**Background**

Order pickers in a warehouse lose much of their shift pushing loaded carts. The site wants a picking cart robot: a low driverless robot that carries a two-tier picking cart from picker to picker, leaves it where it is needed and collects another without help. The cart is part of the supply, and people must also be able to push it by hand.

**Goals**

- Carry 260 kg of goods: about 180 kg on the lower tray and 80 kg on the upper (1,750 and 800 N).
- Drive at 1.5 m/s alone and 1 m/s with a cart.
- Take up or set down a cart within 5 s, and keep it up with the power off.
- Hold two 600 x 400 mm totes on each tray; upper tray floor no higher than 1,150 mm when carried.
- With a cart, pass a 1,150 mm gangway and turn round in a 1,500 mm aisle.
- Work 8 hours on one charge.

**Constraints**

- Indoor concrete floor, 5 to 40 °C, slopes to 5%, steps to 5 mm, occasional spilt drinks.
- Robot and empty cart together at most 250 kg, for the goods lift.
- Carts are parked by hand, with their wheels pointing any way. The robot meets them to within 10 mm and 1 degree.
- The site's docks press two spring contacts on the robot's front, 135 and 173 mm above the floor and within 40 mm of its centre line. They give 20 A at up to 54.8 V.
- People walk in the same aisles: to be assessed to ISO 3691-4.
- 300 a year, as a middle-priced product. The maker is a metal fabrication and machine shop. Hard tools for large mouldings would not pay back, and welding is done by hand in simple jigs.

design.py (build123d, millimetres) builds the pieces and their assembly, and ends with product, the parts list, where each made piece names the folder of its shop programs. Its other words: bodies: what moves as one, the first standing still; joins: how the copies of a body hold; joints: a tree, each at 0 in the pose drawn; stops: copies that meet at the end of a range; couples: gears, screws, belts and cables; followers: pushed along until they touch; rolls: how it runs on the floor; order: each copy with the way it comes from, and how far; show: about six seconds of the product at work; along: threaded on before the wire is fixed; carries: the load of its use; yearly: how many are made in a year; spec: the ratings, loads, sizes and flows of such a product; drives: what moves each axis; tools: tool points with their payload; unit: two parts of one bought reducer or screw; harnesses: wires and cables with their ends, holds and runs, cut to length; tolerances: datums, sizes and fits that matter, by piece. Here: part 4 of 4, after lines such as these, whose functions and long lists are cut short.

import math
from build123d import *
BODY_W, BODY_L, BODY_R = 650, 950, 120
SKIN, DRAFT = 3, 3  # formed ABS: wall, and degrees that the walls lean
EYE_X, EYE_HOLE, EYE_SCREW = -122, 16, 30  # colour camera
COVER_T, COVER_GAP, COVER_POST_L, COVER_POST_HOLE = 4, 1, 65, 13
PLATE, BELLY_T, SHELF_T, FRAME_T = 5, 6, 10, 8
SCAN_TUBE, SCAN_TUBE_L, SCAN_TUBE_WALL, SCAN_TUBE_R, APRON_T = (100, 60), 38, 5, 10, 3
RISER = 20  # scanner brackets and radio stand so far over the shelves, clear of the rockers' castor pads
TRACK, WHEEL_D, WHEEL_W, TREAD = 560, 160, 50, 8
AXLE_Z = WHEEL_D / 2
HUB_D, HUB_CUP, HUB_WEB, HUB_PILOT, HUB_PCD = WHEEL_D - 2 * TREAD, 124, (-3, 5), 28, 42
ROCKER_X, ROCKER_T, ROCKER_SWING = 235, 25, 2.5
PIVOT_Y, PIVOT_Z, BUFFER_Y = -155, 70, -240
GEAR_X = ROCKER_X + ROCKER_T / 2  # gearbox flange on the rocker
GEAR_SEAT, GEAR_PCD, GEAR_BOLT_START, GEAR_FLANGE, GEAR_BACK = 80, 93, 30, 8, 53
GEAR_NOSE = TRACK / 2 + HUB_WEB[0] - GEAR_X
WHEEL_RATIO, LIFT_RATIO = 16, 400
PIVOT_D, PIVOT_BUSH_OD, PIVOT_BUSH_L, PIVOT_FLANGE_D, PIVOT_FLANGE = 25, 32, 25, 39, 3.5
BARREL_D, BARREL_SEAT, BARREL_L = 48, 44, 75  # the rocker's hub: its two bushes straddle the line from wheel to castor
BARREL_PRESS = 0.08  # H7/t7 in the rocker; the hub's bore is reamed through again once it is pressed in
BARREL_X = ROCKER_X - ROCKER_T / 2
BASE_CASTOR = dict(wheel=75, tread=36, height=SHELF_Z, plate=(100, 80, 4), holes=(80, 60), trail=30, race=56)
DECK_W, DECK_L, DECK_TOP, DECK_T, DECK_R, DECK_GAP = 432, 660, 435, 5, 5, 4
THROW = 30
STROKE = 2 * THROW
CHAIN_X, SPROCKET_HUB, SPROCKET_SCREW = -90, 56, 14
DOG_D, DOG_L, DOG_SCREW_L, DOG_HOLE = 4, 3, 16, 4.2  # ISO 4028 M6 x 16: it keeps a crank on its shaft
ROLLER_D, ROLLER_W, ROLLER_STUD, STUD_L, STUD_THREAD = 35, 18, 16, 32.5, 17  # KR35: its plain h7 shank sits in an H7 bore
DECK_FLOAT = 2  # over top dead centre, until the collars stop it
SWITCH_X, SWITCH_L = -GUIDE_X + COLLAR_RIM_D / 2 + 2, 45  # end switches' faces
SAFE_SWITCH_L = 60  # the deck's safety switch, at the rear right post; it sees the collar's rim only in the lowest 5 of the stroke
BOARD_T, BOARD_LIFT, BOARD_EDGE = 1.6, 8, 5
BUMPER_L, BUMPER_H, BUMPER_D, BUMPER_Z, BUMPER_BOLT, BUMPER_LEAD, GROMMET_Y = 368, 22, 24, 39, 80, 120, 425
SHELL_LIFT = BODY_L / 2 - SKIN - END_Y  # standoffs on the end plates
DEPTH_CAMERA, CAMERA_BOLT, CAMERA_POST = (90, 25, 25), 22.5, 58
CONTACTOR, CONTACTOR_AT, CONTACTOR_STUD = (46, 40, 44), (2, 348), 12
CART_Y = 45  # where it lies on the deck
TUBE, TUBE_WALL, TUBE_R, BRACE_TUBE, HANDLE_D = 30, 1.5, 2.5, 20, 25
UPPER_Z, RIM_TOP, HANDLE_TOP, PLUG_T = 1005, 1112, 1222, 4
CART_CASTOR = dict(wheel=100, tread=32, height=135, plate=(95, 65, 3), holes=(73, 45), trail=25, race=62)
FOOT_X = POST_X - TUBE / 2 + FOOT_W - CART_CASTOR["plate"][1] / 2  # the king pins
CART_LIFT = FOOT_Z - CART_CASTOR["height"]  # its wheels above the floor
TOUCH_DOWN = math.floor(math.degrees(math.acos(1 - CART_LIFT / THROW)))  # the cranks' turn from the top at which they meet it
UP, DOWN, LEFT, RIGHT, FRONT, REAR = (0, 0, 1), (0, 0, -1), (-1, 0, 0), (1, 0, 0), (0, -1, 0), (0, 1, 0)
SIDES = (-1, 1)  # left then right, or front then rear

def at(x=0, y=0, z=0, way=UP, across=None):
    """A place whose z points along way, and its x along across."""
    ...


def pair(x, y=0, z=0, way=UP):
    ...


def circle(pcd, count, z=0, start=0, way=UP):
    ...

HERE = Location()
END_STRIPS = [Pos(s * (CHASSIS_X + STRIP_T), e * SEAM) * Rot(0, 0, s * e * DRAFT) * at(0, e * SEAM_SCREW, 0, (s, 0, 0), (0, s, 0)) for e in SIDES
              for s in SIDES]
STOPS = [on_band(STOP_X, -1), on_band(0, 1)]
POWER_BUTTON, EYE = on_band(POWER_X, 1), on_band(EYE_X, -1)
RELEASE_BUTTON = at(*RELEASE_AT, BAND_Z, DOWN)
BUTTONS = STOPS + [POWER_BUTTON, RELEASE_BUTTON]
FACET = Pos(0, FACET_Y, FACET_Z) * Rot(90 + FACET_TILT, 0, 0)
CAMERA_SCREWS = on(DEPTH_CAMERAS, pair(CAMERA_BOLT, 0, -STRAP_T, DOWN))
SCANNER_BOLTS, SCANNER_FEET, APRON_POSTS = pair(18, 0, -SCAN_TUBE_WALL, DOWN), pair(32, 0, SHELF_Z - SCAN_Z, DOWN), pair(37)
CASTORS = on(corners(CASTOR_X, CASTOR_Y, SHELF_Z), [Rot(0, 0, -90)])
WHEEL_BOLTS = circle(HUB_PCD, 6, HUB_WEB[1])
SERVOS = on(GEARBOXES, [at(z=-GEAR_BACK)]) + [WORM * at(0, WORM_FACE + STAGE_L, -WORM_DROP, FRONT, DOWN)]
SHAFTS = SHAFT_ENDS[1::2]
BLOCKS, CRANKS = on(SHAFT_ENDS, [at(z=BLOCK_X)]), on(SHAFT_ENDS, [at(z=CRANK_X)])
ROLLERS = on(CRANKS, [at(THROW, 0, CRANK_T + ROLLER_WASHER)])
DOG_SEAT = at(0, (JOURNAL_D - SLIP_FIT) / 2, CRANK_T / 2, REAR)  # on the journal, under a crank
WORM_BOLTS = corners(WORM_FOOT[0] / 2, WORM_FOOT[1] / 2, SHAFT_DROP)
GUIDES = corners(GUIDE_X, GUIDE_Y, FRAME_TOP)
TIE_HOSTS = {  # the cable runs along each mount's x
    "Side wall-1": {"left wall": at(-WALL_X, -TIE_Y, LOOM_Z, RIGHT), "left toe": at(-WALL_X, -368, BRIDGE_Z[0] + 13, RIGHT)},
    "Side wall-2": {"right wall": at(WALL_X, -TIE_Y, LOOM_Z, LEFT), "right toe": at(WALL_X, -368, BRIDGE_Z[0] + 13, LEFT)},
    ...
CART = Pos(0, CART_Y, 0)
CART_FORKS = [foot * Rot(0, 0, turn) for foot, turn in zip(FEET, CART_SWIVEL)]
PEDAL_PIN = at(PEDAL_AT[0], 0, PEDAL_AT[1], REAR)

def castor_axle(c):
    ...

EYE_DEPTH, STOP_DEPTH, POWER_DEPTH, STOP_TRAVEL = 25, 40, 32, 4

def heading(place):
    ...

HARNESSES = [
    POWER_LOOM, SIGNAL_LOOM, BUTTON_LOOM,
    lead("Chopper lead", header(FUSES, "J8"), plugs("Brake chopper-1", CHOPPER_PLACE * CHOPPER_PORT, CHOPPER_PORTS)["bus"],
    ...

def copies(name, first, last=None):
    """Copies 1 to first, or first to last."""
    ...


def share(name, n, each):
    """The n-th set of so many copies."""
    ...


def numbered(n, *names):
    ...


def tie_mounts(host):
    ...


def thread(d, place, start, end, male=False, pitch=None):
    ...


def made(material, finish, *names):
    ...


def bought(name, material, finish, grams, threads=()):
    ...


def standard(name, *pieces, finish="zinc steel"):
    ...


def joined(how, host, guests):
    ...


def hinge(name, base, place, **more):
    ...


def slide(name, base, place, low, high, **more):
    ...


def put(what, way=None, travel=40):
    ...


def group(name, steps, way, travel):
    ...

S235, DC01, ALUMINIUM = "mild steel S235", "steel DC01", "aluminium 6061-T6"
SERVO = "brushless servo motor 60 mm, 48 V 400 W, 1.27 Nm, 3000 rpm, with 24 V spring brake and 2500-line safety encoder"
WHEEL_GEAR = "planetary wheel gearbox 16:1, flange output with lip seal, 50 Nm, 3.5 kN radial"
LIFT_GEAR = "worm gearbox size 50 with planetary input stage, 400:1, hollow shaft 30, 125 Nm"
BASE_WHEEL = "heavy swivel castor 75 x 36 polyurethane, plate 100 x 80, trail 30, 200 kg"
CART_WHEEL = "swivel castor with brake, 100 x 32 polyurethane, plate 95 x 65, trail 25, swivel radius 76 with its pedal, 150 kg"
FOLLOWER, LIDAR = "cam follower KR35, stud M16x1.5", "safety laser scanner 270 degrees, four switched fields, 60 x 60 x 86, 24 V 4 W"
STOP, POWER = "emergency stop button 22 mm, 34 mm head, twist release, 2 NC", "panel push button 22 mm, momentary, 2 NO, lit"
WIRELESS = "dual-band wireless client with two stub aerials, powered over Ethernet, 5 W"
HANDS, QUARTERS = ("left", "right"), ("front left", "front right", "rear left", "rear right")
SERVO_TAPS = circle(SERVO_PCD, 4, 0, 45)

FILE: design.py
PIECES = {
    **made("ABS", "white plastic", "Front shell", "Rear shell", "Side cover", "Waist liner", "Band"),
    **made("aluminium 5052-H32", "black paint", "Top cover", "Scanner apron"),
    **made("stainless steel 304", "stainless steel", "Kick strip", "Type plate"),
    **made("acrylic", "#15171a plastic", "Rear window"),
    **made("acrylic", "clear", "Deck window", "Floor window"),
    **made("PC", "#e6f58c plastic", "End diffuser", "Side diffuser"),
    **made("FR4", "white plastic", "End light board", "Side light board"),
    **made("FR4", "green plastic", "Fuse board", "Control board"),
    **made(S235, "black paint", "Belly", "Bulkhead", "Front shelf", "Rear shelf", "Side wall", "Top rail", "Stop tab", "Axle boss",
           "Front plate", "Rear plate", "Shell strip", "Deck plate", "Deck rib", "Deck bar"),
    **made(DC01, "black paint", "Deck skirt"),
    **made(S235, "zinc steel", "Top frame", "Rocker", "Castor pad", "Scanner bracket"),
    **made(DC01, "zinc steel", "Battery cleat", "Lift guard", "Camera bracket", "Camera plate", "Switch bracket"),
    **made("steel C45", "blackened steel", "Rocker hub", "Crank shaft", "Crank"),
    **made("alloy steel 42CrMo4", "ground steel", "Track"),
    **made("hardened shaft steel", "chrome", "Guide post", "Rocker axle"),
    **made("free-cutting steel 11SMnPb30", "zinc steel", "Collar"),
    **made(ALUMINIUM, "aluminium", "Wheel hub", "Bearing block", "Guide housing"),
    **made("TPU", "dark grey plastic", "Tread"),
    **made("rubber NBR", "dark grey rubber", "Grip pad", "Slot coaming"),
    **made("acetal (POM)", "white plastic", "Chain shoe", "Contact block"),
    **made("copper", "copper", "Contact bar"),
    **made("brass C360", "tin", "Terminal post"),
    **made("HDPE", "white plastic", "Guide plate"),
    **made(S235, "white paint", "Front post", "Rear post", "Long tube", "Cross tube", "Handle", "Leg", "Brace", "Side rail", "Foot", "Gusset"),
    **made(DC01, "white paint", "Lower tray", "Upper tray"),
    **made(S235, "zinc steel", "Bolt sleeve"),

    "Servo stator": bought(SERVO, "aluminium", "black paint", 900),
    "Servo rotor": bought(SERVO, "steel", "steel", 450),
    "Servo brake": bought(SERVO, "steel", "dark grey paint", 420),
    "Servo encoder": bought(SERVO, "PA6", "black plastic", 90),
    "Wheel gearbox": bought(WHEEL_GEAR, "steel", "blackened steel", 1350, [thread(5, p, -GEAR_BACK, 11 - GEAR_BACK) for p in SERVO_TAPS]),
    "Wheel gearbox output": bought(WHEEL_GEAR, "steel", "steel", 850, [thread(6, p, 0, -14) for p in circle(HUB_PCD, len(WHEEL_BOLTS), GEAR_NOSE)]),
    "Wheel gearbox sun": bought(WHEEL_GEAR, "steel", "steel", 110),
    "Lift gearbox": bought(LIFT_GEAR, "aluminium", "blue paint", 1900, [thread(8, p, 0, -15) for p in WORM_BOLTS]),
    "Lift planetary stage": bought(LIFT_GEAR, "steel", "blackened steel", 800, [thread(5, p, 0, 11) for p in SERVO_TAPS]),
    "Lift worm": bought(LIFT_GEAR, "steel", "steel", 500),
    "Lift worm wheel": bought(LIFT_GEAR, "bronze", "bronze", 1150),
    "Sprocket": bought("sprocket 08B-1, 18 teeth, bore 30, keyway 8", "steel C45", "steel", 470,
                       [thread(6, at(-SPROCKET_HUB / 2, 0, SPROCKET_SCREW, LEFT), 0, -10)]),
    "Chain": bought("roller chain 08B-1, 82 pitches, with connecting link", "steel", "grey steel", 720),
    "Roller stud": bought(FOLLOWER, "bearing steel", "steel", 90, [thread(ROLLER_STUD, HERE, STUD_THREAD - STUD_L, -STUD_L, True, 1.5)]),
    "Roller": bought(FOLLOWER, "bearing steel", "ground steel", 80),
    "Crank spacer": bought("spacer sleeve 25 x 30 x 20", "steel", "steel", 33),
    "Crank dog screw": bought("dog point set screw ISO4028 M6x16", "steel", "blackened steel", 2.5, [thread(6, HERE, DOG_SCREW_L - DOG_L, 0, True)]),
    "Crank key": bought("parallel key DIN6885 A 8 x 7 x 20", "steel C45", "steel", 8),
    "Sprocket key": bought("parallel key DIN6885 A 8 x 7 x 25", "steel C45", "steel", 10),
    "Worm wheel key": bought("parallel key DIN6885 A 8 x 7 x 50", "steel C45", "steel", 21),
    "Pivot bush": bought("flanged sintered bush 25 x 32 x 25, flange 39 x 3.5", "sintered bronze", "bronze", 61),
    "Guide bush": bought("dry-running polymer plain bush 20 x 26 x 20, bore D11 when pressed in", "PA6", "dark grey plastic", 5),
    "Pivot washer": bought("shaft end washer 9 x 36 x 3", "steel", "zinc steel", 22),
    "Buffer": bought("rubber stop buffer 20 x 15, stud M6 cut to 6", "rubber", "black rubber", 12, [thread(6, HERE, 0, -BELLY_T, True)]),
    "Castor plate": bought(BASE_WHEEL, "steel", "zinc steel", 280),
    "Castor fork": bought(BASE_WHEEL, "steel", "zinc steel", 380),
    "Castor wheel": bought(BASE_WHEEL, "cast iron", "grey paint", 380),
    "Castor tyre": bought(BASE_WHEEL, "polyurethane", "dark grey plastic", 85),
    "Cart castor plate": bought(CART_WHEEL, "steel", "black paint", 250),
    "Cart castor fork": bought(CART_WHEEL, "steel", "black paint", 400),
    "Cart castor pedal": bought(CART_WHEEL, "steel", "black paint", 60),
    "Cart castor wheel": bought(CART_WHEEL, "PA6", "light grey plastic", 95),
    "Cart castor tyre": bought(CART_WHEEL, "polyurethane", "#3c2622 plastic", 100),
    "Battery": bought("lithium iron phosphate battery pack 48 V 30 Ah, 15S, charged to 54.8 V, with protection board (BMS), thermistor, shunt, "
                      "and a switch and fuse each for its main and charge ports",
                      "steel", "blue paint", 16000),
    "Servo drive": bought("servo drive 48 V, 12 A, 30 A peak, CANopen, safe torque off, brake and encoder outputs", "aluminium", "dark grey paint", 350),
    "Computer": bought("fanless navigation computer 12 V 45 W", "aluminium", "grey paint", 850),
    "Safety controller": bought("two-channel safety controller with speed monitor for two encoders, CANopen, 24 V 5 W", "PC", "yellow plastic", 300),
    "Converter 24 V": bought("DC-DC converter 48 V to 24 V 120 W", "aluminium", "aluminium", 220),
    "Converter 12 V": bought("DC-DC converter 48 V to 12 V 120 W", "aluminium", "aluminium", 220),
    "Brake chopper": bought("brake chopper 58 V with its 6 ohm resistor, 1 kJ a stop", "aluminium", "aluminium", 320),
    "Contactor": bought("sealed DC contactor 50 A, coil 24 V, with mirror contact", "PBT", "black plastic", 190,
                        [thread(5, p, 3, -8) for p in pair(CONTACTOR_STUD, 0, CONTACTOR[2])]),
    "Radio": bought(WIRELESS, "aluminium", "grey paint", 160),
    "Aerial": bought(WIRELESS, "TPE", "black plastic", 8),
    "Inertial unit": bought("six-axis inertial unit 5 V, serial with 3.3 V logic", "aluminium", "red paint", 25),
    "Speaker": bought("boxed speaker 32 ohm 1 W", "ABS", "black plastic", 45),
    "Code camera": bought("code reading camera with ring light, USB 5 V 2 W", "aluminium", "black paint", 80),
    "Depth camera": bought("stereo depth camera 90 x 25 x 25, USB 5 V 3 W", "aluminium", "black paint", 75,
                           [thread(3, p, 0, 6) for p in pair(CAMERA_BOLT)]),
    "Colour camera": bought("wide-angle colour camera, USB 5 V 1 W", "aluminium", "black paint", 50,
                            [thread(3, p, -SKIN, -SKIN - 6) for p in pair(EYE_SCREW)]),
    "Scanner": bought(LIDAR, "aluminium", "#1d2a30 paint", 190, [thread(3, p, -SCAN_TUBE_WALL, -SCAN_TUBE_WALL - 7) for p in SCANNER_BOLTS]),
    "Scanner hood": bought(LIDAR, "PC", "black plastic", 60),
    "Bumper": bought("safety contact edge 22 x 24 x 368 on its rail, 8k2 end resistor", "rubber EPDM", "black rubber", 190,
                     [thread(4, p, 0, 7) for p in pair(BUMPER_BOLT)]),
    "End switch": bought("inductive proximity switch M12x1, 4 mm, PNP 24 V, with lead", "brass", "nickel", 25,
                         [thread(12, HERE, 0, SWITCH_L - 5, True, 1)]),
    "Deck safety switch": bought("inductive safety switch M12x1, 4 mm, two OSSD outputs, PL d, 24 V, with lead", "brass", "nickel", 35,
                                 [thread(12, HERE, 0, SAFE_SWITCH_L - 5, True, 1)]),
    "End switch nut": bought("sensor nut M12x1, 17 across flats", "brass", "nickel", 4, [thread(12, HERE, 0, 4, pitch=1)]),
    "Stop button body": bought(STOP, "PA6", "black plastic", 25, [thread(22, HERE, 0, -16, True, 1)]),
    "Stop button head": bought(STOP, "PA6", "red plastic", 10),
    **{name: bought(POWER, "stainless steel 304", "stainless steel", 29, [thread(22, HERE, 0, -16, True, 1)])
       for name in ("Power button", "Release button")},
    **{name: bought(POWER, "PC", "white plastic", 3) for name in ("Power button cap", "Release button cap")},
    "Button nut": bought("panel nut M22x1, 27 across flats", "brass", "nickel", 7, [thread(22, HERE, 0, 4, pitch=1)]),
    "Loom clip": {**bought("nylon P-clip 14 mm, 10 wide, M4", "PA6", "black plastic", 1.2), "flexible": True},
    "Tie mount": bought("self-adhesive cable tie mount 19 x 19", "PA6", "black plastic", 1),
    "Grommet": bought("rubber grommet for a 16 mm hole, 16 x 11, 10 mm panel", "rubber", "black rubber", 2),
    "Battery foam": bought("self-adhesive EPDM foam tape 20 x 6, 140 long", "foam", "black rubber", 3),
    "Cover seal": bought("self-adhesive closed-cell EPDM foam tape 3 x 1.5, 2970 long", "foam", "black rubber", 2),
    "Deck wiper": bought("self-adhesive water-repellent felt strip 4 x 4, 2200 long", "felt", "black", 10),
    "Scanner spacer": bought("round spacer 5.3 x 15 x 20", "aluminium", "aluminium", 8),
    "Radio standoff": bought("hexagon standoff M4 x 20, male-female", "steel", "zinc steel", 6.5,
                             [thread(4, HERE, 0, -8, True), thread(4, HERE, RISER, RISER - 8)]),
    "Shell sleeve": bought("flanged compression limiter 5.3 x 7 x 3.2, flange 12 x 1", "steel", "zinc steel", 1.1),
    "Kick strip sleeve": bought("flanged compression limiter 5.3 x 7 x 4.2, flange 12 x 1", "steel", "zinc steel", 1.3),
    "Colour camera sleeve": bought("flanged compression limiter 3.2 x 4.5 x 3, flange 7 x 0.5", "steel", "zinc steel", 0.3),
    "Post circlip": {**bought("shaft circlip DIN 471 20 x 1.2, groove 19 x 1.3", "spring steel", "blackened spring steel", 1.3), "flexible": True},
    "Band washer": bought("large or penny washer ISO7093 M5, 15 x 1", "steel", "zinc steel", 1.2),
    "Tube plug": bought("ribbed tube end plug for tube 30 x 30 x 1-2.5", "polyethylene", "white plastic", 5),
    "Board standoff": bought("hexagon standoff M3 x 8, male-female", "brass", "brass", 1.8,
                             [thread(3, HERE, 0, -6, True), thread(3, HERE, BOARD_LIFT, BOARD_LIFT - 6)]),
    "Shell standoff": bought("hexagon standoff M5 x 12, male-female, 10 across flats", "steel", "zinc steel", 8,
                             [thread(5, HERE, 0, -8, True), thread(5, HERE, SHELL_LIFT, SHELL_LIFT - 9)]),
    "Cover post": bought("hexagon standoff M6 x 65, male-female", "steel", "zinc steel", 43,
                         [thread(6, HERE, 0, -7, True), thread(6, at(z=COVER_POST_L), 0, -12)]),
    **standard("BEARING 6205", "Bearing outer ring", "Bearing inner ring", finish="steel"),
    **standard("ISO4762 M3x10", "Scanner screw"),
    **standard("ISO4762 M3x12", "Switch bracket screw"),
    **standard("ISO4762 M4x8", "Drive screw", "Box screw"),
    **standard("ISO4762 M4x10", "Bumper screw"),
    **standard("ISO4762 M4x16", "Shoe screw"),
    **standard("ISO4762 M5x16", "Servo screw", "Guide screw", "Track screw"),
    **standard("ISO4762 M5x20", "Gearbox screw"),
    **standard("ISO4762 M5x35", "Scanner foot screw"),
    **standard("ISO4762 M6x20", "Wheel screw"),
    **standard("ISO4762 M8x16", "Pivot screw"),
    **standard("ISO4762 M8x20", "Lift gearbox screw"),
    **standard("ISO4762 M8x25", "Block screw"),
    **standard("ISO4762 M8x35", "Castor pad screw"),
    **standard("ISO4762 M10x25", "Collar screw"),
    **standard("ISO7380 M3x6", "Board screw", "Depth camera screw"),
    **standard("ISO7380 M3x8", "Colour camera screw"),
    **standard("ISO7380 M4x6", "Guard screw"),
    **standard("ISO7380 M4x8", "Clip screw"),
    **standard("ISO7380 M5x8", "Contactor screw", "Terminal screw", "Camera plate screw"),
    **standard("ISO7380 M5x10", "Apron screw", finish="blackened steel"),
    **standard("ISO7380 M5x12", "Band screw", "Shell screw"),
    **standard("ISO7380 M5x16", "Camera bracket screw"),
    **standard("ISO7380 M6x8", "Cleat screw"),
    **standard("ISO7380 M6x12", "Cover screw", finish="blackened steel"),
    **standard("ISO7380 M8x12", "Castor screw"),
    **standard("ISO7380 M8x16", "Foot screw", finish="blackened steel"),
    **standard("ISO7380 M10x25", "Deck screw", finish="blackened steel"),
    **standard("ISO10642 M4x16", "Contact block screw"),
    **standard("ISO10642 M5x20", "Contact screw"),
    **standard("ISO10642 M6x50", "Guide plate screw"),
    **standard("ISO10642 M8x20", "Frame screw"),
    **standard("ISO7089 M8", "Block washer"),
    **standard("ISO7089 M16", "Roller washer"),
    **standard("ISO4026 M6x6", "Axle set screw"),
    **standard("ISO4026 M6x10", "Crank set screw", "Sprocket set screw"),
    **standard("ISO4035 M16x1.5", "Roller nut"),

    **standard("ISO7040 M6", "Guide plate nut"),
    **standard("ISO4032 M8", "Foot nut"),
}

CART_PIECES = {"Front post": 2, "Rear post": 2, "Long tube": 4, "Cross tube": 9, "Handle": 1, "Lower tray": 1, "Upper tray": 1, "Tube plug": 4,
               "Leg": 4, "Brace": 8,
               "Side rail": 2, "Foot": 4, "Gusset": 4, "Guide plate": 2, "Bolt sleeve": 10, "Guide plate screw": 10, "Guide plate nut": 10,
               "Cart castor plate": 4, "Foot screw": 16, "Foot nut": 16}
DECK_PIECES = {"Deck plate": 1, "Deck rib": 2, "Deck bar": 2, "Deck skirt": 2, "Deck window": 1, "Grip pad": 1, "Track": 4, "Track screw": 8,
               "Guide post": 4, "Post circlip": 4, "Collar": 4, "Collar screw": 4, "Deck screw": 4}
BODIES = {"frame": ["Belly-1"],
          "deck": [c for name, n in DECK_PIECES.items() for c in copies(name, n)],
          "cart": [c for name, n in CART_PIECES.items() for c in copies(name, n)],
          "lift rotor": ["Servo rotor-3", "Lift worm-1"],
          "front stop": ["Stop button head-1"], "rear stop": ["Stop button head-2"], "power button": ["Power button cap-1"],
          "release button": ["Release button cap-1"]}
JOINTS = [slide("deck", "frame", GUIDES[0], -STROKE, DECK_FLOAT),
          slide("cart", "deck", CART * at(z=DECK_TOP), 0, DECK_TOP, loose=True),
          hinge("lift rotor", "frame", SERVOS[2]),
          # A stop button latches, and a twist lets it go
          slide("front stop", "frame", STOPS[0], -STOP_TRAVEL, 0), slide("rear stop", "frame", STOPS[1], -STOP_TRAVEL, 0),
          slide("power button", "frame", POWER_BUTTON, -2, 0), slide("release button", "frame", RELEASE_BUTTON, -2, 0)]
for n, (hand, s) in enumerate(zip(HANDS, SIDES), 1):
    BODIES[f"{hand} rocker"] = (numbered(n, "Rocker", "Rocker hub", "Wheel gearbox", "Servo stator", "Servo brake", "Servo encoder", "Castor pad",
                                         "Castor plate")
                                + share("Pivot bush", n, 2) + share("Gearbox screw", n, 6) + share("Servo screw", n, 4)
                                + share("Castor pad screw", n, 2) + share("Castor screw", n, 4))
    BODIES[f"{hand} wheel"] = numbered(n, "Wheel hub", "Tread", "Wheel gearbox output") + share("Wheel screw", n, 6)
    BODIES[f"{hand} rotor"] = numbered(n, "Servo rotor", "Wheel gearbox sun")
    JOINTS += [hinge(f"{hand} rocker", "frame", at(s * (BARREL_X + BARREL_L / 2), PIVOT_Y, PIVOT_Z, RIGHT),
                     range=[-ROCKER_SWING, ROCKER_SWING]),  # the wheel goes 11 mm under or over the castors' plane
               hinge(f"{hand} wheel", f"{hand} rocker", at(s * TRACK / 2, 0, AXLE_Z, RIGHT)),
               hinge(f"{hand} rotor", f"{hand} rocker", at(s * (GEAR_X - GEAR_BACK), 0, AXLE_Z, RIGHT))]
for n, name in enumerate(("lift", "rear cranks"), 1):
    BODIES[name] = numbered(n, "Crank shaft", "Sprocket", "Sprocket key", "Sprocket set screw") + [
        c for piece in ("Bearing inner ring", "Crank spacer", "Crank", "Crank key", "Crank set screw", "Crank dog screw", "Roller stud",
                        "Roller washer", "Roller nut")
        for c in share(piece, n, 2)]
    JOINTS.append(hinge(name, "frame", SHAFTS[n - 1], **({"range": [-180, 0]} if n == 1 else {})))
BODIES["lift"] += ["Lift worm wheel-1", "Worm wheel key-1"]
for n, quarter in enumerate(QUARTERS, 1):
    BODIES |= {f"{quarter} roller": numbered(n, "Roller"),
               f"{quarter} swivel": numbered(n, "Castor fork"), f"{quarter} castor": numbered(n, "Castor wheel", "Castor tyre"),
               f"cart {quarter} swivel": numbered(n, "Cart castor fork"), f"cart {quarter} brake": numbered(n, "Cart castor pedal"),
               f"cart {quarter} castor": numbered(n, "Cart castor wheel", "Cart castor tyre")}
    JOINTS += [hinge(f"{quarter} roller", "lift" if n < 3 else "rear cranks", ROLLERS[n - 1]),
               hinge(f"{quarter} swivel", f"{HANDS[n - 1]} rocker" if n < 3 else "frame", CASTORS[n - 1]),
               hinge(f"{quarter} castor", f"{quarter} swivel", CASTORS[n - 1] * castor_axle(BASE_CASTOR)),
               hinge(f"cart {quarter} swivel", "cart", CART_FORKS[n - 1]),
               hinge(f"cart {quarter} brake", f"cart {quarter} swivel", CART_FORKS[n - 1] * PEDAL_PIN, range=[-15, 0],
                     holds_by=numbered(n, "Cart castor pedal", "Cart castor fork")),
               hinge(f"cart {quarter} castor", f"cart {quarter} swivel", CART_FORKS[n - 1] * castor_axle(CART_CASTOR))]

CART_POSTS = copies("Front post", 2) + copies("Rear post", 2)
# Welds are MAG fillets, stitched on sheet. Glue is acrylic foam tape, or contact adhesive under the pad. Beads and tape take no room
JOINS = [
    *joined("weld", "Belly-1", copies("Bulkhead", 2) + copies("Side wall", 2)),
    *joined("weld", "Front shelf-1", ["Bulkhead-1", "Front plate-1"] + copies("Side wall", 2) + [f"Shell strip-{k}" for k in (1, 2, 5, 7)]),
    *joined("weld", "Rear shelf-1", ["Bulkhead-2", "Rear plate-1"] + copies("Side wall", 2) + [f"Shell strip-{k}" for k in (3, 4, 6, 8)]),
    *joined("weld", "Deck plate-1", copies("Deck rib", 2) + copies("Deck bar", 2) + copies("Deck skirt", 2)),
    *joined("glue", "Deck plate-1", ["Grip pad-1", "Deck window-1"]),
    *joined("glue", "Rear shell-1", ["Rear window-1", "Type plate-1"]),
    *joined("glue", "Band-1", [c for name in ("End light board", "Side light board", "End diffuser", "Side diffuser") for c in copies(name, 2)]),
    *joined("weld", "Lower tray-1", copies("Long tube", 2) + copies("Cross tube", 6) + CART_POSTS),
    *joined("weld", "Upper tray-1", copies("Long tube", 3, 4) + copies("Cross tube", 7, 9) + CART_POSTS),
    *[[mount, host, "glue"] for host in TIE_HOSTS for mount in tie_mounts(host)],
    ["Grommet-1", "Front shelf-1", "snap"], *joined("snap", "Rear shelf-1", copies("Grommet", 2, 3)), ["Floor window-1", "Front shelf-1", "glue"],
    *joined("glue", "Top cover-1", ["Cover seal-1", "Deck wiper-1"]), *joined("glue", "Band-1", copies("Slot coaming", 4)),
]
for n in (1, 2):
    JOINS += [*joined("weld", f"Side wall-{n}", numbered(n, "Top rail", "Stop tab", "Axle boss") + copies("Bulkhead", 2)),
              *joined("weld", f"Deck rib-{n}", copies("Deck bar", 2)), [f"Battery foam-{n}", f"Battery cleat-{n}", "glue"],
              [f"Rocker hub-{n}", f"Rocker-{n}", "press"], *joined("press", f"Rocker hub-{n}", share("Pivot bush", n, 2)),
              *joined("press", f"Crank shaft-{n}", share("Bearing inner ring", n, 2)),
              [f"Tread-{n}", f"Wheel hub-{n}", "overmould"], [f"Kick strip-{n}", f"Side cover-{n}", "glue"],
              *joined("weld", f"Front post-{n}", [f"Long tube-{n}", f"Long tube-{n + 2}", "Cross tube-1", "Cross tube-7"]),
              *joined("weld", f"Rear post-{n}", [f"Long tube-{n}", f"Long tube-{n + 2}", "Cross tube-2", "Cross tube-8", "Handle-1"]),
              *joined("weld", f"Long tube-{n}",
                      [*copies("Cross tube", 3, 6), f"Leg-{n}", f"Leg-{n + 2}"] + share("Brace", n, 2) + share("Brace", n + 2, 2)),
              *joined("weld", f"Side rail-{n}", [f"Leg-{n}", f"Leg-{n + 2}"]), ["Cross tube-9", f"Long tube-{n + 2}", "weld"],
              [f"Tube plug-{n}", f"Front post-{n}", "press"], [f"Tube plug-{n + 2}", f"Rear post-{n}", "press"]]
for n in (1, 2, 3, 4):
    JOINS += [[f"Bearing outer ring-{n}", f"Bearing block-{n}", "press"],
              [f"Guide bush-{n}", f"Guide housing-{n}", "press"],
              *joined("weld", f"Leg-{n}", numbered(n, "Foot", "Gusset") + share("Brace", n, 2)), [f"Gusset-{n}", f"Foot-{n}", "weld"]]

SERVO_PARTS = ("Servo stator", "Servo rotor", "Servo brake", "Servo encoder")


def castor(n):
    return numbered(n, "Castor plate", "Castor fork", "Castor wheel", "Castor tyre")


def castor_steps(n):
    """The two trailing screws pass behind the wheel's axle."""
    screws = share("Castor screw", n, 4)
    return [put(castor(n), DOWN, 100), put(screws[1::2], DOWN, 110), {"put": screws[::2], "path": [[0, 0, -20], [0, 15, 0], [0, 0, -90]]}]


def rocker_steps(n, out, inward):
    """From the side into the wheel bay, nose first through the bulkhead, and in between the buffers."""
    name = f"{HANDS[n - 1]} rocker"
    return [
        {"group": name, "steps": [put(f"Rocker-{n}"), put(f"Rocker hub-{n}", out),
                                  put(f"Pivot bush-{2 * n - 1}", inward), put(f"Pivot bush-{2 * n}", out)]},
        {"put": ["@" + name], "path": [[0, 0, 3], [30 * out[0], 0, 0], [0, 0, 6], [0, 105, 0], [100 * out[0], 0, 0]]}]


def wheel_steps(n, out, inward):
    """The motor goes in on its gearbox, through the rocker's seat; its two leads go ahead, through the notch."""
    hand = HANDS[n - 1]
    return [
        put(f"Pivot washer-{n}", out), put(f"Pivot screw-{n}", out),
        *group(f"{hand} castor", [put(f"Castor pad-{n}"), *castor_steps(n)], DOWN, 110),
        put(share("Castor pad screw", n, 2), UP),
        *group(f"{hand} drive", [put(numbered(n, "Wheel gearbox", "Wheel gearbox output", "Wheel gearbox sun")),
                                 put(numbered(n, *SERVO_PARTS), inward), put(share("Servo screw", n, 4), inward, 160)], out, 270),
        put(share("Gearbox screw", n, 6), out),
        *group(f"{hand} tyre", [put(f"Wheel hub-{n}"), {"put": [f"Tread-{n}"], "in_place": "poured"}], out, 50),  # the tread is moulded on
        put(share("Wheel screw", n, 6), out, 50)]


def cleat_steps(n, out, inward):
    return [*group(f"cleat {n}", [put(f"Battery cleat-{n}"), put(f"Battery foam-{n}", inward)], out, 100), put(share("Cleat screw", n, 2), UP, 20)]


def shaft_end(n, out, inward):
    return [
        *group(f"bearing {n}", [put(f"Bearing block-{n}"), put(numbered(n, "Bearing outer ring", "Bearing inner ring"), inward)], out, 70),
        put(f"Crank spacer-{n}", out, 50), put(f"Crank key-{n}", DOWN),
        *group(f"crank {n}", [put(f"Crank-{n}"), put(f"Roller washer-{n}", out), put(numbered(n, "Roller stud", "Roller"), out),
                              put(f"Roller nut-{n}", inward)], out, 50),
        put(f"Crank dog screw-{n}", heading(CRANKS[n - 1] * DOG_SEAT)), put(f"Crank set screw-{n}", DOWN)]


def shaft_steps(n, first=()):
    return [put(f"Crank shaft-{n}"), *first, put(f"Sprocket key-{n}", DOWN), put(f"Sprocket-{n}", LEFT, 120), put(f"Sprocket set screw-{n}", DOWN),
            *shaft_end(2 * n - 1, LEFT, RIGHT), *shaft_end(2 * n, RIGHT, LEFT)]


def side_steps(n, out):
    return [{"group": f"side {n}", "steps": [put(f"Side cover-{n}"), put(f"Kick strip-{n}", out)]},
            {"put": [f"@side {n}"], "path": [[0, 0, 2 * SKIN], [90 * out[0], 0, 0]]},
            put(share("Shell sleeve", n + 8, 2) + share("Kick strip sleeve", n, 2), out), put(share("Shell screw", n + 4, 4), out)]


CHASSIS_STEPS = [
    put("Belly-1"), put(copies("Bulkhead", 2), UP), put("Front shelf-1", FRONT), put("Rear shelf-1", REAR),
    put(copies("Side wall", 2), UP, 100), put(copies("Top rail", 2), UP), put("Stop tab-1", LEFT), put("Stop tab-2", RIGHT),
    put("Axle boss-1", LEFT), put("Axle boss-2", RIGHT), put("Front plate-1", FRONT), put("Rear plate-1", REAR),
    put([f"Shell strip-{k}" for k in (1, 3, 5, 6)], LEFT), put([f"Shell strip-{k}" for k in (2, 4, 7, 8)], RIGHT),
    put(copies("Buffer", 2), UP, 20), put(copies("Buffer", 3, 4), DOWN, 20),
    put(copies("Loom clip", 6), RIGHT), put(copies("Clip screw", 6), RIGHT), put(copies("Loom clip", 7, 12), LEFT),
    put(copies("Clip screw", 7, 12), LEFT),
    put(tie_mounts("Side wall-1"), RIGHT), put(tie_mounts("Side wall-2"), LEFT),
    put(tie_mounts("Front shelf-1") + tie_mounts("Belly-1"), UP, 250), put(tie_mounts("Rear shelf-1"), UP, 120),
    put(copies("Servo drive", 3), UP, 250), put(copies("Drive screw", 6), REAR)]
DRIVE_STEPS = [*rocker_steps(1, LEFT, RIGHT), *rocker_steps(2, RIGHT, LEFT), put("Rocker axle-1", RIGHT, BODY_W), put(copies("Axle set screw", 2), UP),
               *wheel_steps(1, LEFT, RIGHT), *wheel_steps(2, RIGHT, LEFT)]
ELECTRIC_STEPS = [
    put(copies("Grommet", 3) + copies("Radio standoff", 2), UP), put(["Floor window-1", "Brake chopper-1"], DOWN, 80),
    put(copies("Box screw", 21, 22), DOWN), put("Bumper-1", FRONT), put("Bumper-2", REAR), put(copies("Bumper screw", 2), REAR, 20),
    put(copies("Bumper screw", 3, 4), FRONT, 20),
    put(numbered(1, "Computer", "Safety controller", "Converter 24 V", "Converter 12 V", "Contactor", "Inertial unit", "Speaker", "Code camera"), UP, 250),
    put(["Radio-1"] + copies("Aerial", 2), UP, 170), put(copies("Box screw", 18), UP, 20), put(copies("Contactor screw", 2), UP),
    put(copies("Shell standoff", 4), FRONT), put(copies("Shell standoff", 5, 8), REAR), put(copies("Shell standoff", 9, 10), FRONT),
    *group("charging contacts", [put("Contact block-1"), put(copies("Contact bar", 2), FRONT), put(copies("Contact screw", 4), FRONT),
                                 put(copies("Terminal post", 4), REAR)], FRONT, 40),
    put(copies("Contact block screw", 2), FRONT), put(copies("Terminal screw", 2), REAR),
    *group("rear camera", [put("Camera plate-1"), put("Depth camera-2", REAR), put(copies("Depth camera screw", 3, 4), FRONT)], FRONT, 40),
    put(copies("Camera plate screw", 2), FRONT),
    put(copies("Board standoff", 10), UP), put(["Fuse board-1", "Control board-1"], UP, 170), put(copies("Board screw", 10), UP),
    put(copies("Scanner spacer", 4), UP),
    *[step for n in (1, 2)
      for step in group(f"scanner {n}", [put(f"Scanner bracket-{n}"), put(numbered(n, "Scanner", "Scanner hood"), UP),
                                         put(share("Scanner screw", n, 2), DOWN, 90), put(share("Shell standoff", n + 5, 2), UP),
                                         put(f"Scanner apron-{n}", UP, 80), put(share("Apron screw", n, 2), UP)], UP, 120)],
    put(copies("Scanner foot screw", 4), DOWN, 110), *castor_steps(3), *castor_steps(4), *cleat_steps(2, RIGHT, LEFT)]
# The battery is changed with the robot on the floor: left side cover off, plugs out, cleat off, and it slides out on the belly by its pull.
BATTERY_STEPS = [put("Battery-1", LEFT, 550), *cleat_steps(1, LEFT, RIGHT)]
LIFT_STEPS = [
    put("Top frame-1"), put("Code camera-2", DOWN), put(copies("Box screw", 19, 20), DOWN), put(copies("Buffer", 5, 6), UP),
    put(tie_mounts("Top frame-1"), DOWN),
    *[step for n in (1, 2, 3, 4)
      for step in group(f"guide {n}", [put(f"Guide housing-{n}"), put(f"Guide bush-{n}", UP)], UP, 30)],
    put(copies("Guide screw", 12), UP),
    *[step for n in (1, 2, 3, 4) for step in group(f"post {n}", [put(f"Guide post-{n}"), put(f"Post circlip-{n}", UP)], UP, 80)],
    put(copies("Collar", 4), DOWN), put(copies("Collar screw", 4), DOWN),
    *group("end switches", [put("Switch bracket-1"), put(copies("End switch", 2), LEFT, 50), put(copies("End switch nut", 4)[::2], LEFT),
                            put(copies("End switch nut", 4)[1::2], RIGHT)], DOWN, 40),
    *group("safety switch", [put("Switch bracket-2"), put("Deck safety switch-1", RIGHT, 50), put("End switch nut-5", RIGHT),
                             put("End switch nut-6", LEFT, 50)], DOWN, 40),
    put(copies("Switch bracket screw", 4), UP),
    *group("front shaft",
           shaft_steps(1, [put("Worm wheel key-1", DOWN),
                           put(numbered(1, "Lift gearbox", "Lift planetary stage", "Lift worm", "Lift worm wheel"), RIGHT, 230),
                           put(numbered(3, *SERVO_PARTS), REAR), put(copies("Servo screw", 9, 12), REAR, 160)]), DOWN, 120),
    *group("rear shaft", shaft_steps(2), DOWN, 120),
    put(copies("Block washer", 8), UP), put(copies("Block screw", 8) + copies("Lift gearbox screw", 4), UP),
    {"put": ["Chain-1"], "in_place": "wound"},  # closed by its link with all cranks up, and drawn taut by the rear blocks
    put("Chain shoe-1", LEFT), put(copies("Shoe screw", 2), UP)]
BAND_STEPS = [
    put("Band-1"), put(tie_mounts("Band-1") + copies("Slot coaming", 4), UP, 70),
    put(copies("End light board", 2) + copies("Side light board", 2), DOWN), put(copies("End diffuser", 2) + copies("Side diffuser", 2), DOWN),
    *[put(numbered(n, "Stop button body", "Stop button head"), heading(STOPS[n - 1]), 50) for n in (1, 2)],
    put(["Power button-1", "Power button cap-1"], heading(POWER_BUTTON)), put(["Release button-1", "Release button cap-1"], DOWN),
    *[put(f"Button nut-{n}", heading(place * at(way=DOWN)), 45) for n, place in enumerate(BUTTONS, 1)],
    put("Colour camera-1", heading(EYE * at(way=DOWN)), 20),
    put(copies("Colour camera sleeve", 2), heading(EYE)), put(copies("Colour camera screw", 2), heading(EYE))]
# Top cover, end shells, side covers and deck each come off by themselves. The deck goes on and off with the lift run down:
# the posts then stand on their circlips with their flats in the deck's pockets, and the deck screws draw them up.
COVER_STEPS = [
    *[put(share(piece, n, count), out, 120) for n, out in ((1, LEFT), (2, RIGHT)) for piece, count in (("Lift guard", 3), ("Guard screw", 6))],
    put("Waist liner-1", UP, 230), *group("band", BAND_STEPS, UP, 160), put(copies("Band washer", 6), UP), put(copies("Band screw", 6), UP),
    put(copies("Cover post", 8), UP),
    *group("front camera",
           [put("Camera bracket-1"), put("Depth camera-1", heading(FACET)), put(copies("Depth camera screw", 2), heading(CAMERA_SCREWS[0]))], UP, 70),
    put(copies("Camera bracket screw", 2), UP),
    *group("top cover", [put("Top cover-1"), put(["Cover seal-1", "Deck wiper-1"], DOWN)], UP, 90), put(copies("Cover screw", 8), UP),
    put("Front shell-1", FRONT, 170),
    *group("rear shell", [put("Rear shell-1"), put("Rear window-1", FRONT), put("Type plate-1", REAR)], REAR, 170),
    *[put(share(piece, n, 4), out) for n, out in ((1, FRONT), (2, REAR)) for piece in ("Shell sleeve", "Shell screw")],
    *[put(share(piece, n, 2), heading(strip)) for n, strip in enumerate(END_STRIPS, 5) for piece in ("Shell sleeve", "Shell screw")],
    *side_steps(1, LEFT), *side_steps(2, RIGHT),
    *group("deck", [put("Deck plate-1"), put(copies("Deck bar", 2), DOWN), put(copies("Deck rib", 2), DOWN), put(copies("Deck skirt", 2), DOWN, 170),
                    put("Deck window-1", UP), put(copies("Track", 4), DOWN), put(copies("Track screw", 8), DOWN), put("Grip pad-1", UP)], UP, 180),
    put(copies("Deck screw", 4), UP)]
CART_STEPS = [
    put(copies("Long tube", 2)), put(copies("Cross tube", 3, 6), UP), put(copies("Front post", 2), FRONT), put(copies("Rear post", 2), REAR),
    put(copies("Cross tube", 2), DOWN),
    put(copies("Leg", 4), DOWN), put(copies("Brace", 8), DOWN, 260), put(copies("Side rail", 2), DOWN, 220), put(copies("Gusset", 4), DOWN),
    put(copies("Foot", 4), DOWN),
    put("Lower tray-1", UP, 780), put(copies("Long tube", 3, 4), UP, 230), put(copies("Cross tube", 7, 9), UP, 230), put("Upper tray-1", UP, 200),
    put("Handle-1", UP),
    put(copies("Tube plug", 4), UP),
    *[step for n, inward, out in ((1, RIGHT, LEFT), (2, LEFT, RIGHT))
      for step in (put(share("Bolt sleeve", n, 5), inward), put(f"Guide plate-{n}", inward),
                   put(share("Guide plate screw", n, 5), inward, 60), put(share("Guide plate nut", n, 5), out))],
    *[put(numbered(n, "Cart castor plate", "Cart castor fork", "Cart castor pedal", "Cart castor wheel", "Cart castor tyre"), DOWN)
      for n in (1, 2, 3, 4)],
    *[put([c for n in (1, 3, 5, 7) for c in share("Foot nut", n + k, 2)], way) for k, way in enumerate((FRONT, REAR))],
    put(copies("Foot screw", 16), UP)]

product = {
    "name": "Warehouse picking cart robot",
    "yearly": 300,
    "pieces": PIECES,
    "bodies": BODIES,
    "joins": JOINS,
    "tolerances": {"Rocker hub": {"features": [{"at": [(BARREL_SEAT + BARREL_PRESS) / 2, 0, ROCKER_T / 2], "size": "h7"},
                                               {"at": [PIVOT_BUSH_OD / 2, 0, BARREL_L / 2], "size": "H7"}]}},
    "joints": JOINTS,
    "stops": [{"joint": f"{hand} rocker", "at": s * ROCKER_SWING, "between": [f"Rocker-{n}", f"Buffer-{n - s + 1}"]}
              for n, hand in enumerate(HANDS, 1) for s in SIDES],
    "couples": [*[{"follows": f"{hand} rotor", "drive": f"{hand} wheel", "ratio": WHEEL_RATIO,
                   "between": numbered(n, "Wheel gearbox sun", "Wheel gearbox output"), "unit": True}
                  for n, hand in enumerate(HANDS, 1)],
                {"follows": "lift rotor", "drive": "lift", "ratio": LIFT_RATIO, "between": ["Lift worm-1", "Lift worm wheel-1"], "unit": True},
                {"follows": "rear cranks", "drive": "lift", "ratio": 1, "between": ["Sprocket-2", "Sprocket-1"], "belt": "Chain-1"}],
    "followers": [{"joint": "deck", "between": ["Track-1", "Roller-1"], "toward": -1}],  # it lies on all four rollers
    # It also steers, and turns on the spot with its wheels opposed
    "rolls": {"along": FRONT, "wheels": [[f"{hand} wheel", f"Tread-{n}"] for n, hand in enumerate(HANDS, 1)]
              + [[f"{quarter} castor", f"Castor tyre-{n}"] for n, quarter in enumerate(QUARTERS, 1)]},
    # Wheels: 1.27 Nm x 16 x 0.94, 179 rpm for 1.5 m/s; fully loaded on 5% each needs 13 Nm, and 23 while speeding up.
    # That takes a friction of 0.4, and a stop in reverse 0.5; at the 510 kg limit a 5 mm step from standstill takes
    # 42 Nm forwards, 47 in reverse and a friction of 0.6 at the rear castors. With 15:1 the peak would be only 45.
    # Lift: the drive's current limit holds it to the worm's rating; half a turn in 4 s.
    "drives": [*[{"joint": f"{hand} wheel", "by": numbered(n, "Servo stator", "Servo rotor"), "rated": 19.1, "peak": 48, "speed": 1075, "brake": True}
                 for n, hand in enumerate(HANDS, 1)],
               {"joint": "lift", "by": numbered(3, "Servo stator", "Servo rotor"), "rated": 125, "peak": 180, "speed": 45, "brake": True}],
    "tools": [{"on": "Lower tray-1", "at": [0, CART_Y, DECK_TOP + TUBE], "payload_kg": 260}],  # about 300 kg with the cart
    "carries": [{"on": ["Lower tray-1"], "newtons": 1750}, {"on": ["Upper tray-1"], "newtons": 800}],
    "harnesses": HARNESSES,
    "order": [*CHASSIS_STEPS, *DRIVE_STEPS, *ELECTRIC_STEPS,
              *group("lift", LIFT_STEPS, UP, 200), put(copies("Frame screw", 8), UP), *BATTERY_STEPS, *COVER_STEPS,
              *group("cart", CART_STEPS, UP, DECK_TOP)],
    "show": [{"light": True, "seconds": 0.5},
             {"move": {"roll": 700}, "seconds": 2},
             {"move": {"lift": -TOUCH_DOWN}, "seconds": 1.5},
             *[{"move": {"lift": -turn, "cart": max(0, round(THROW * (1 - math.cos(math.radians(turn))) - CART_LIFT, 1))},
                "seconds": 0.2, "steady": True}
               for turn in (135, 150, 165, 180, 165, 150, 135, TOUCH_DOWN)],  # the cart stands on its own wheels
             {"move": {"lift": 0}, "seconds": 1.5},
             {"move": {"roll": 0}, "seconds": 2}],
    "spec": {"size": [2 * FOOT_X + CART_CASTOR["plate"][1], None, HANDLE_TOP], "grams": 200000, "volts": 48, "run_hours": 8,
             "work": [{"drive": "lift", "by": "motor", "out": "deck", "travel": STROKE, "newtons": 2550, "rated": 125000}]},
}
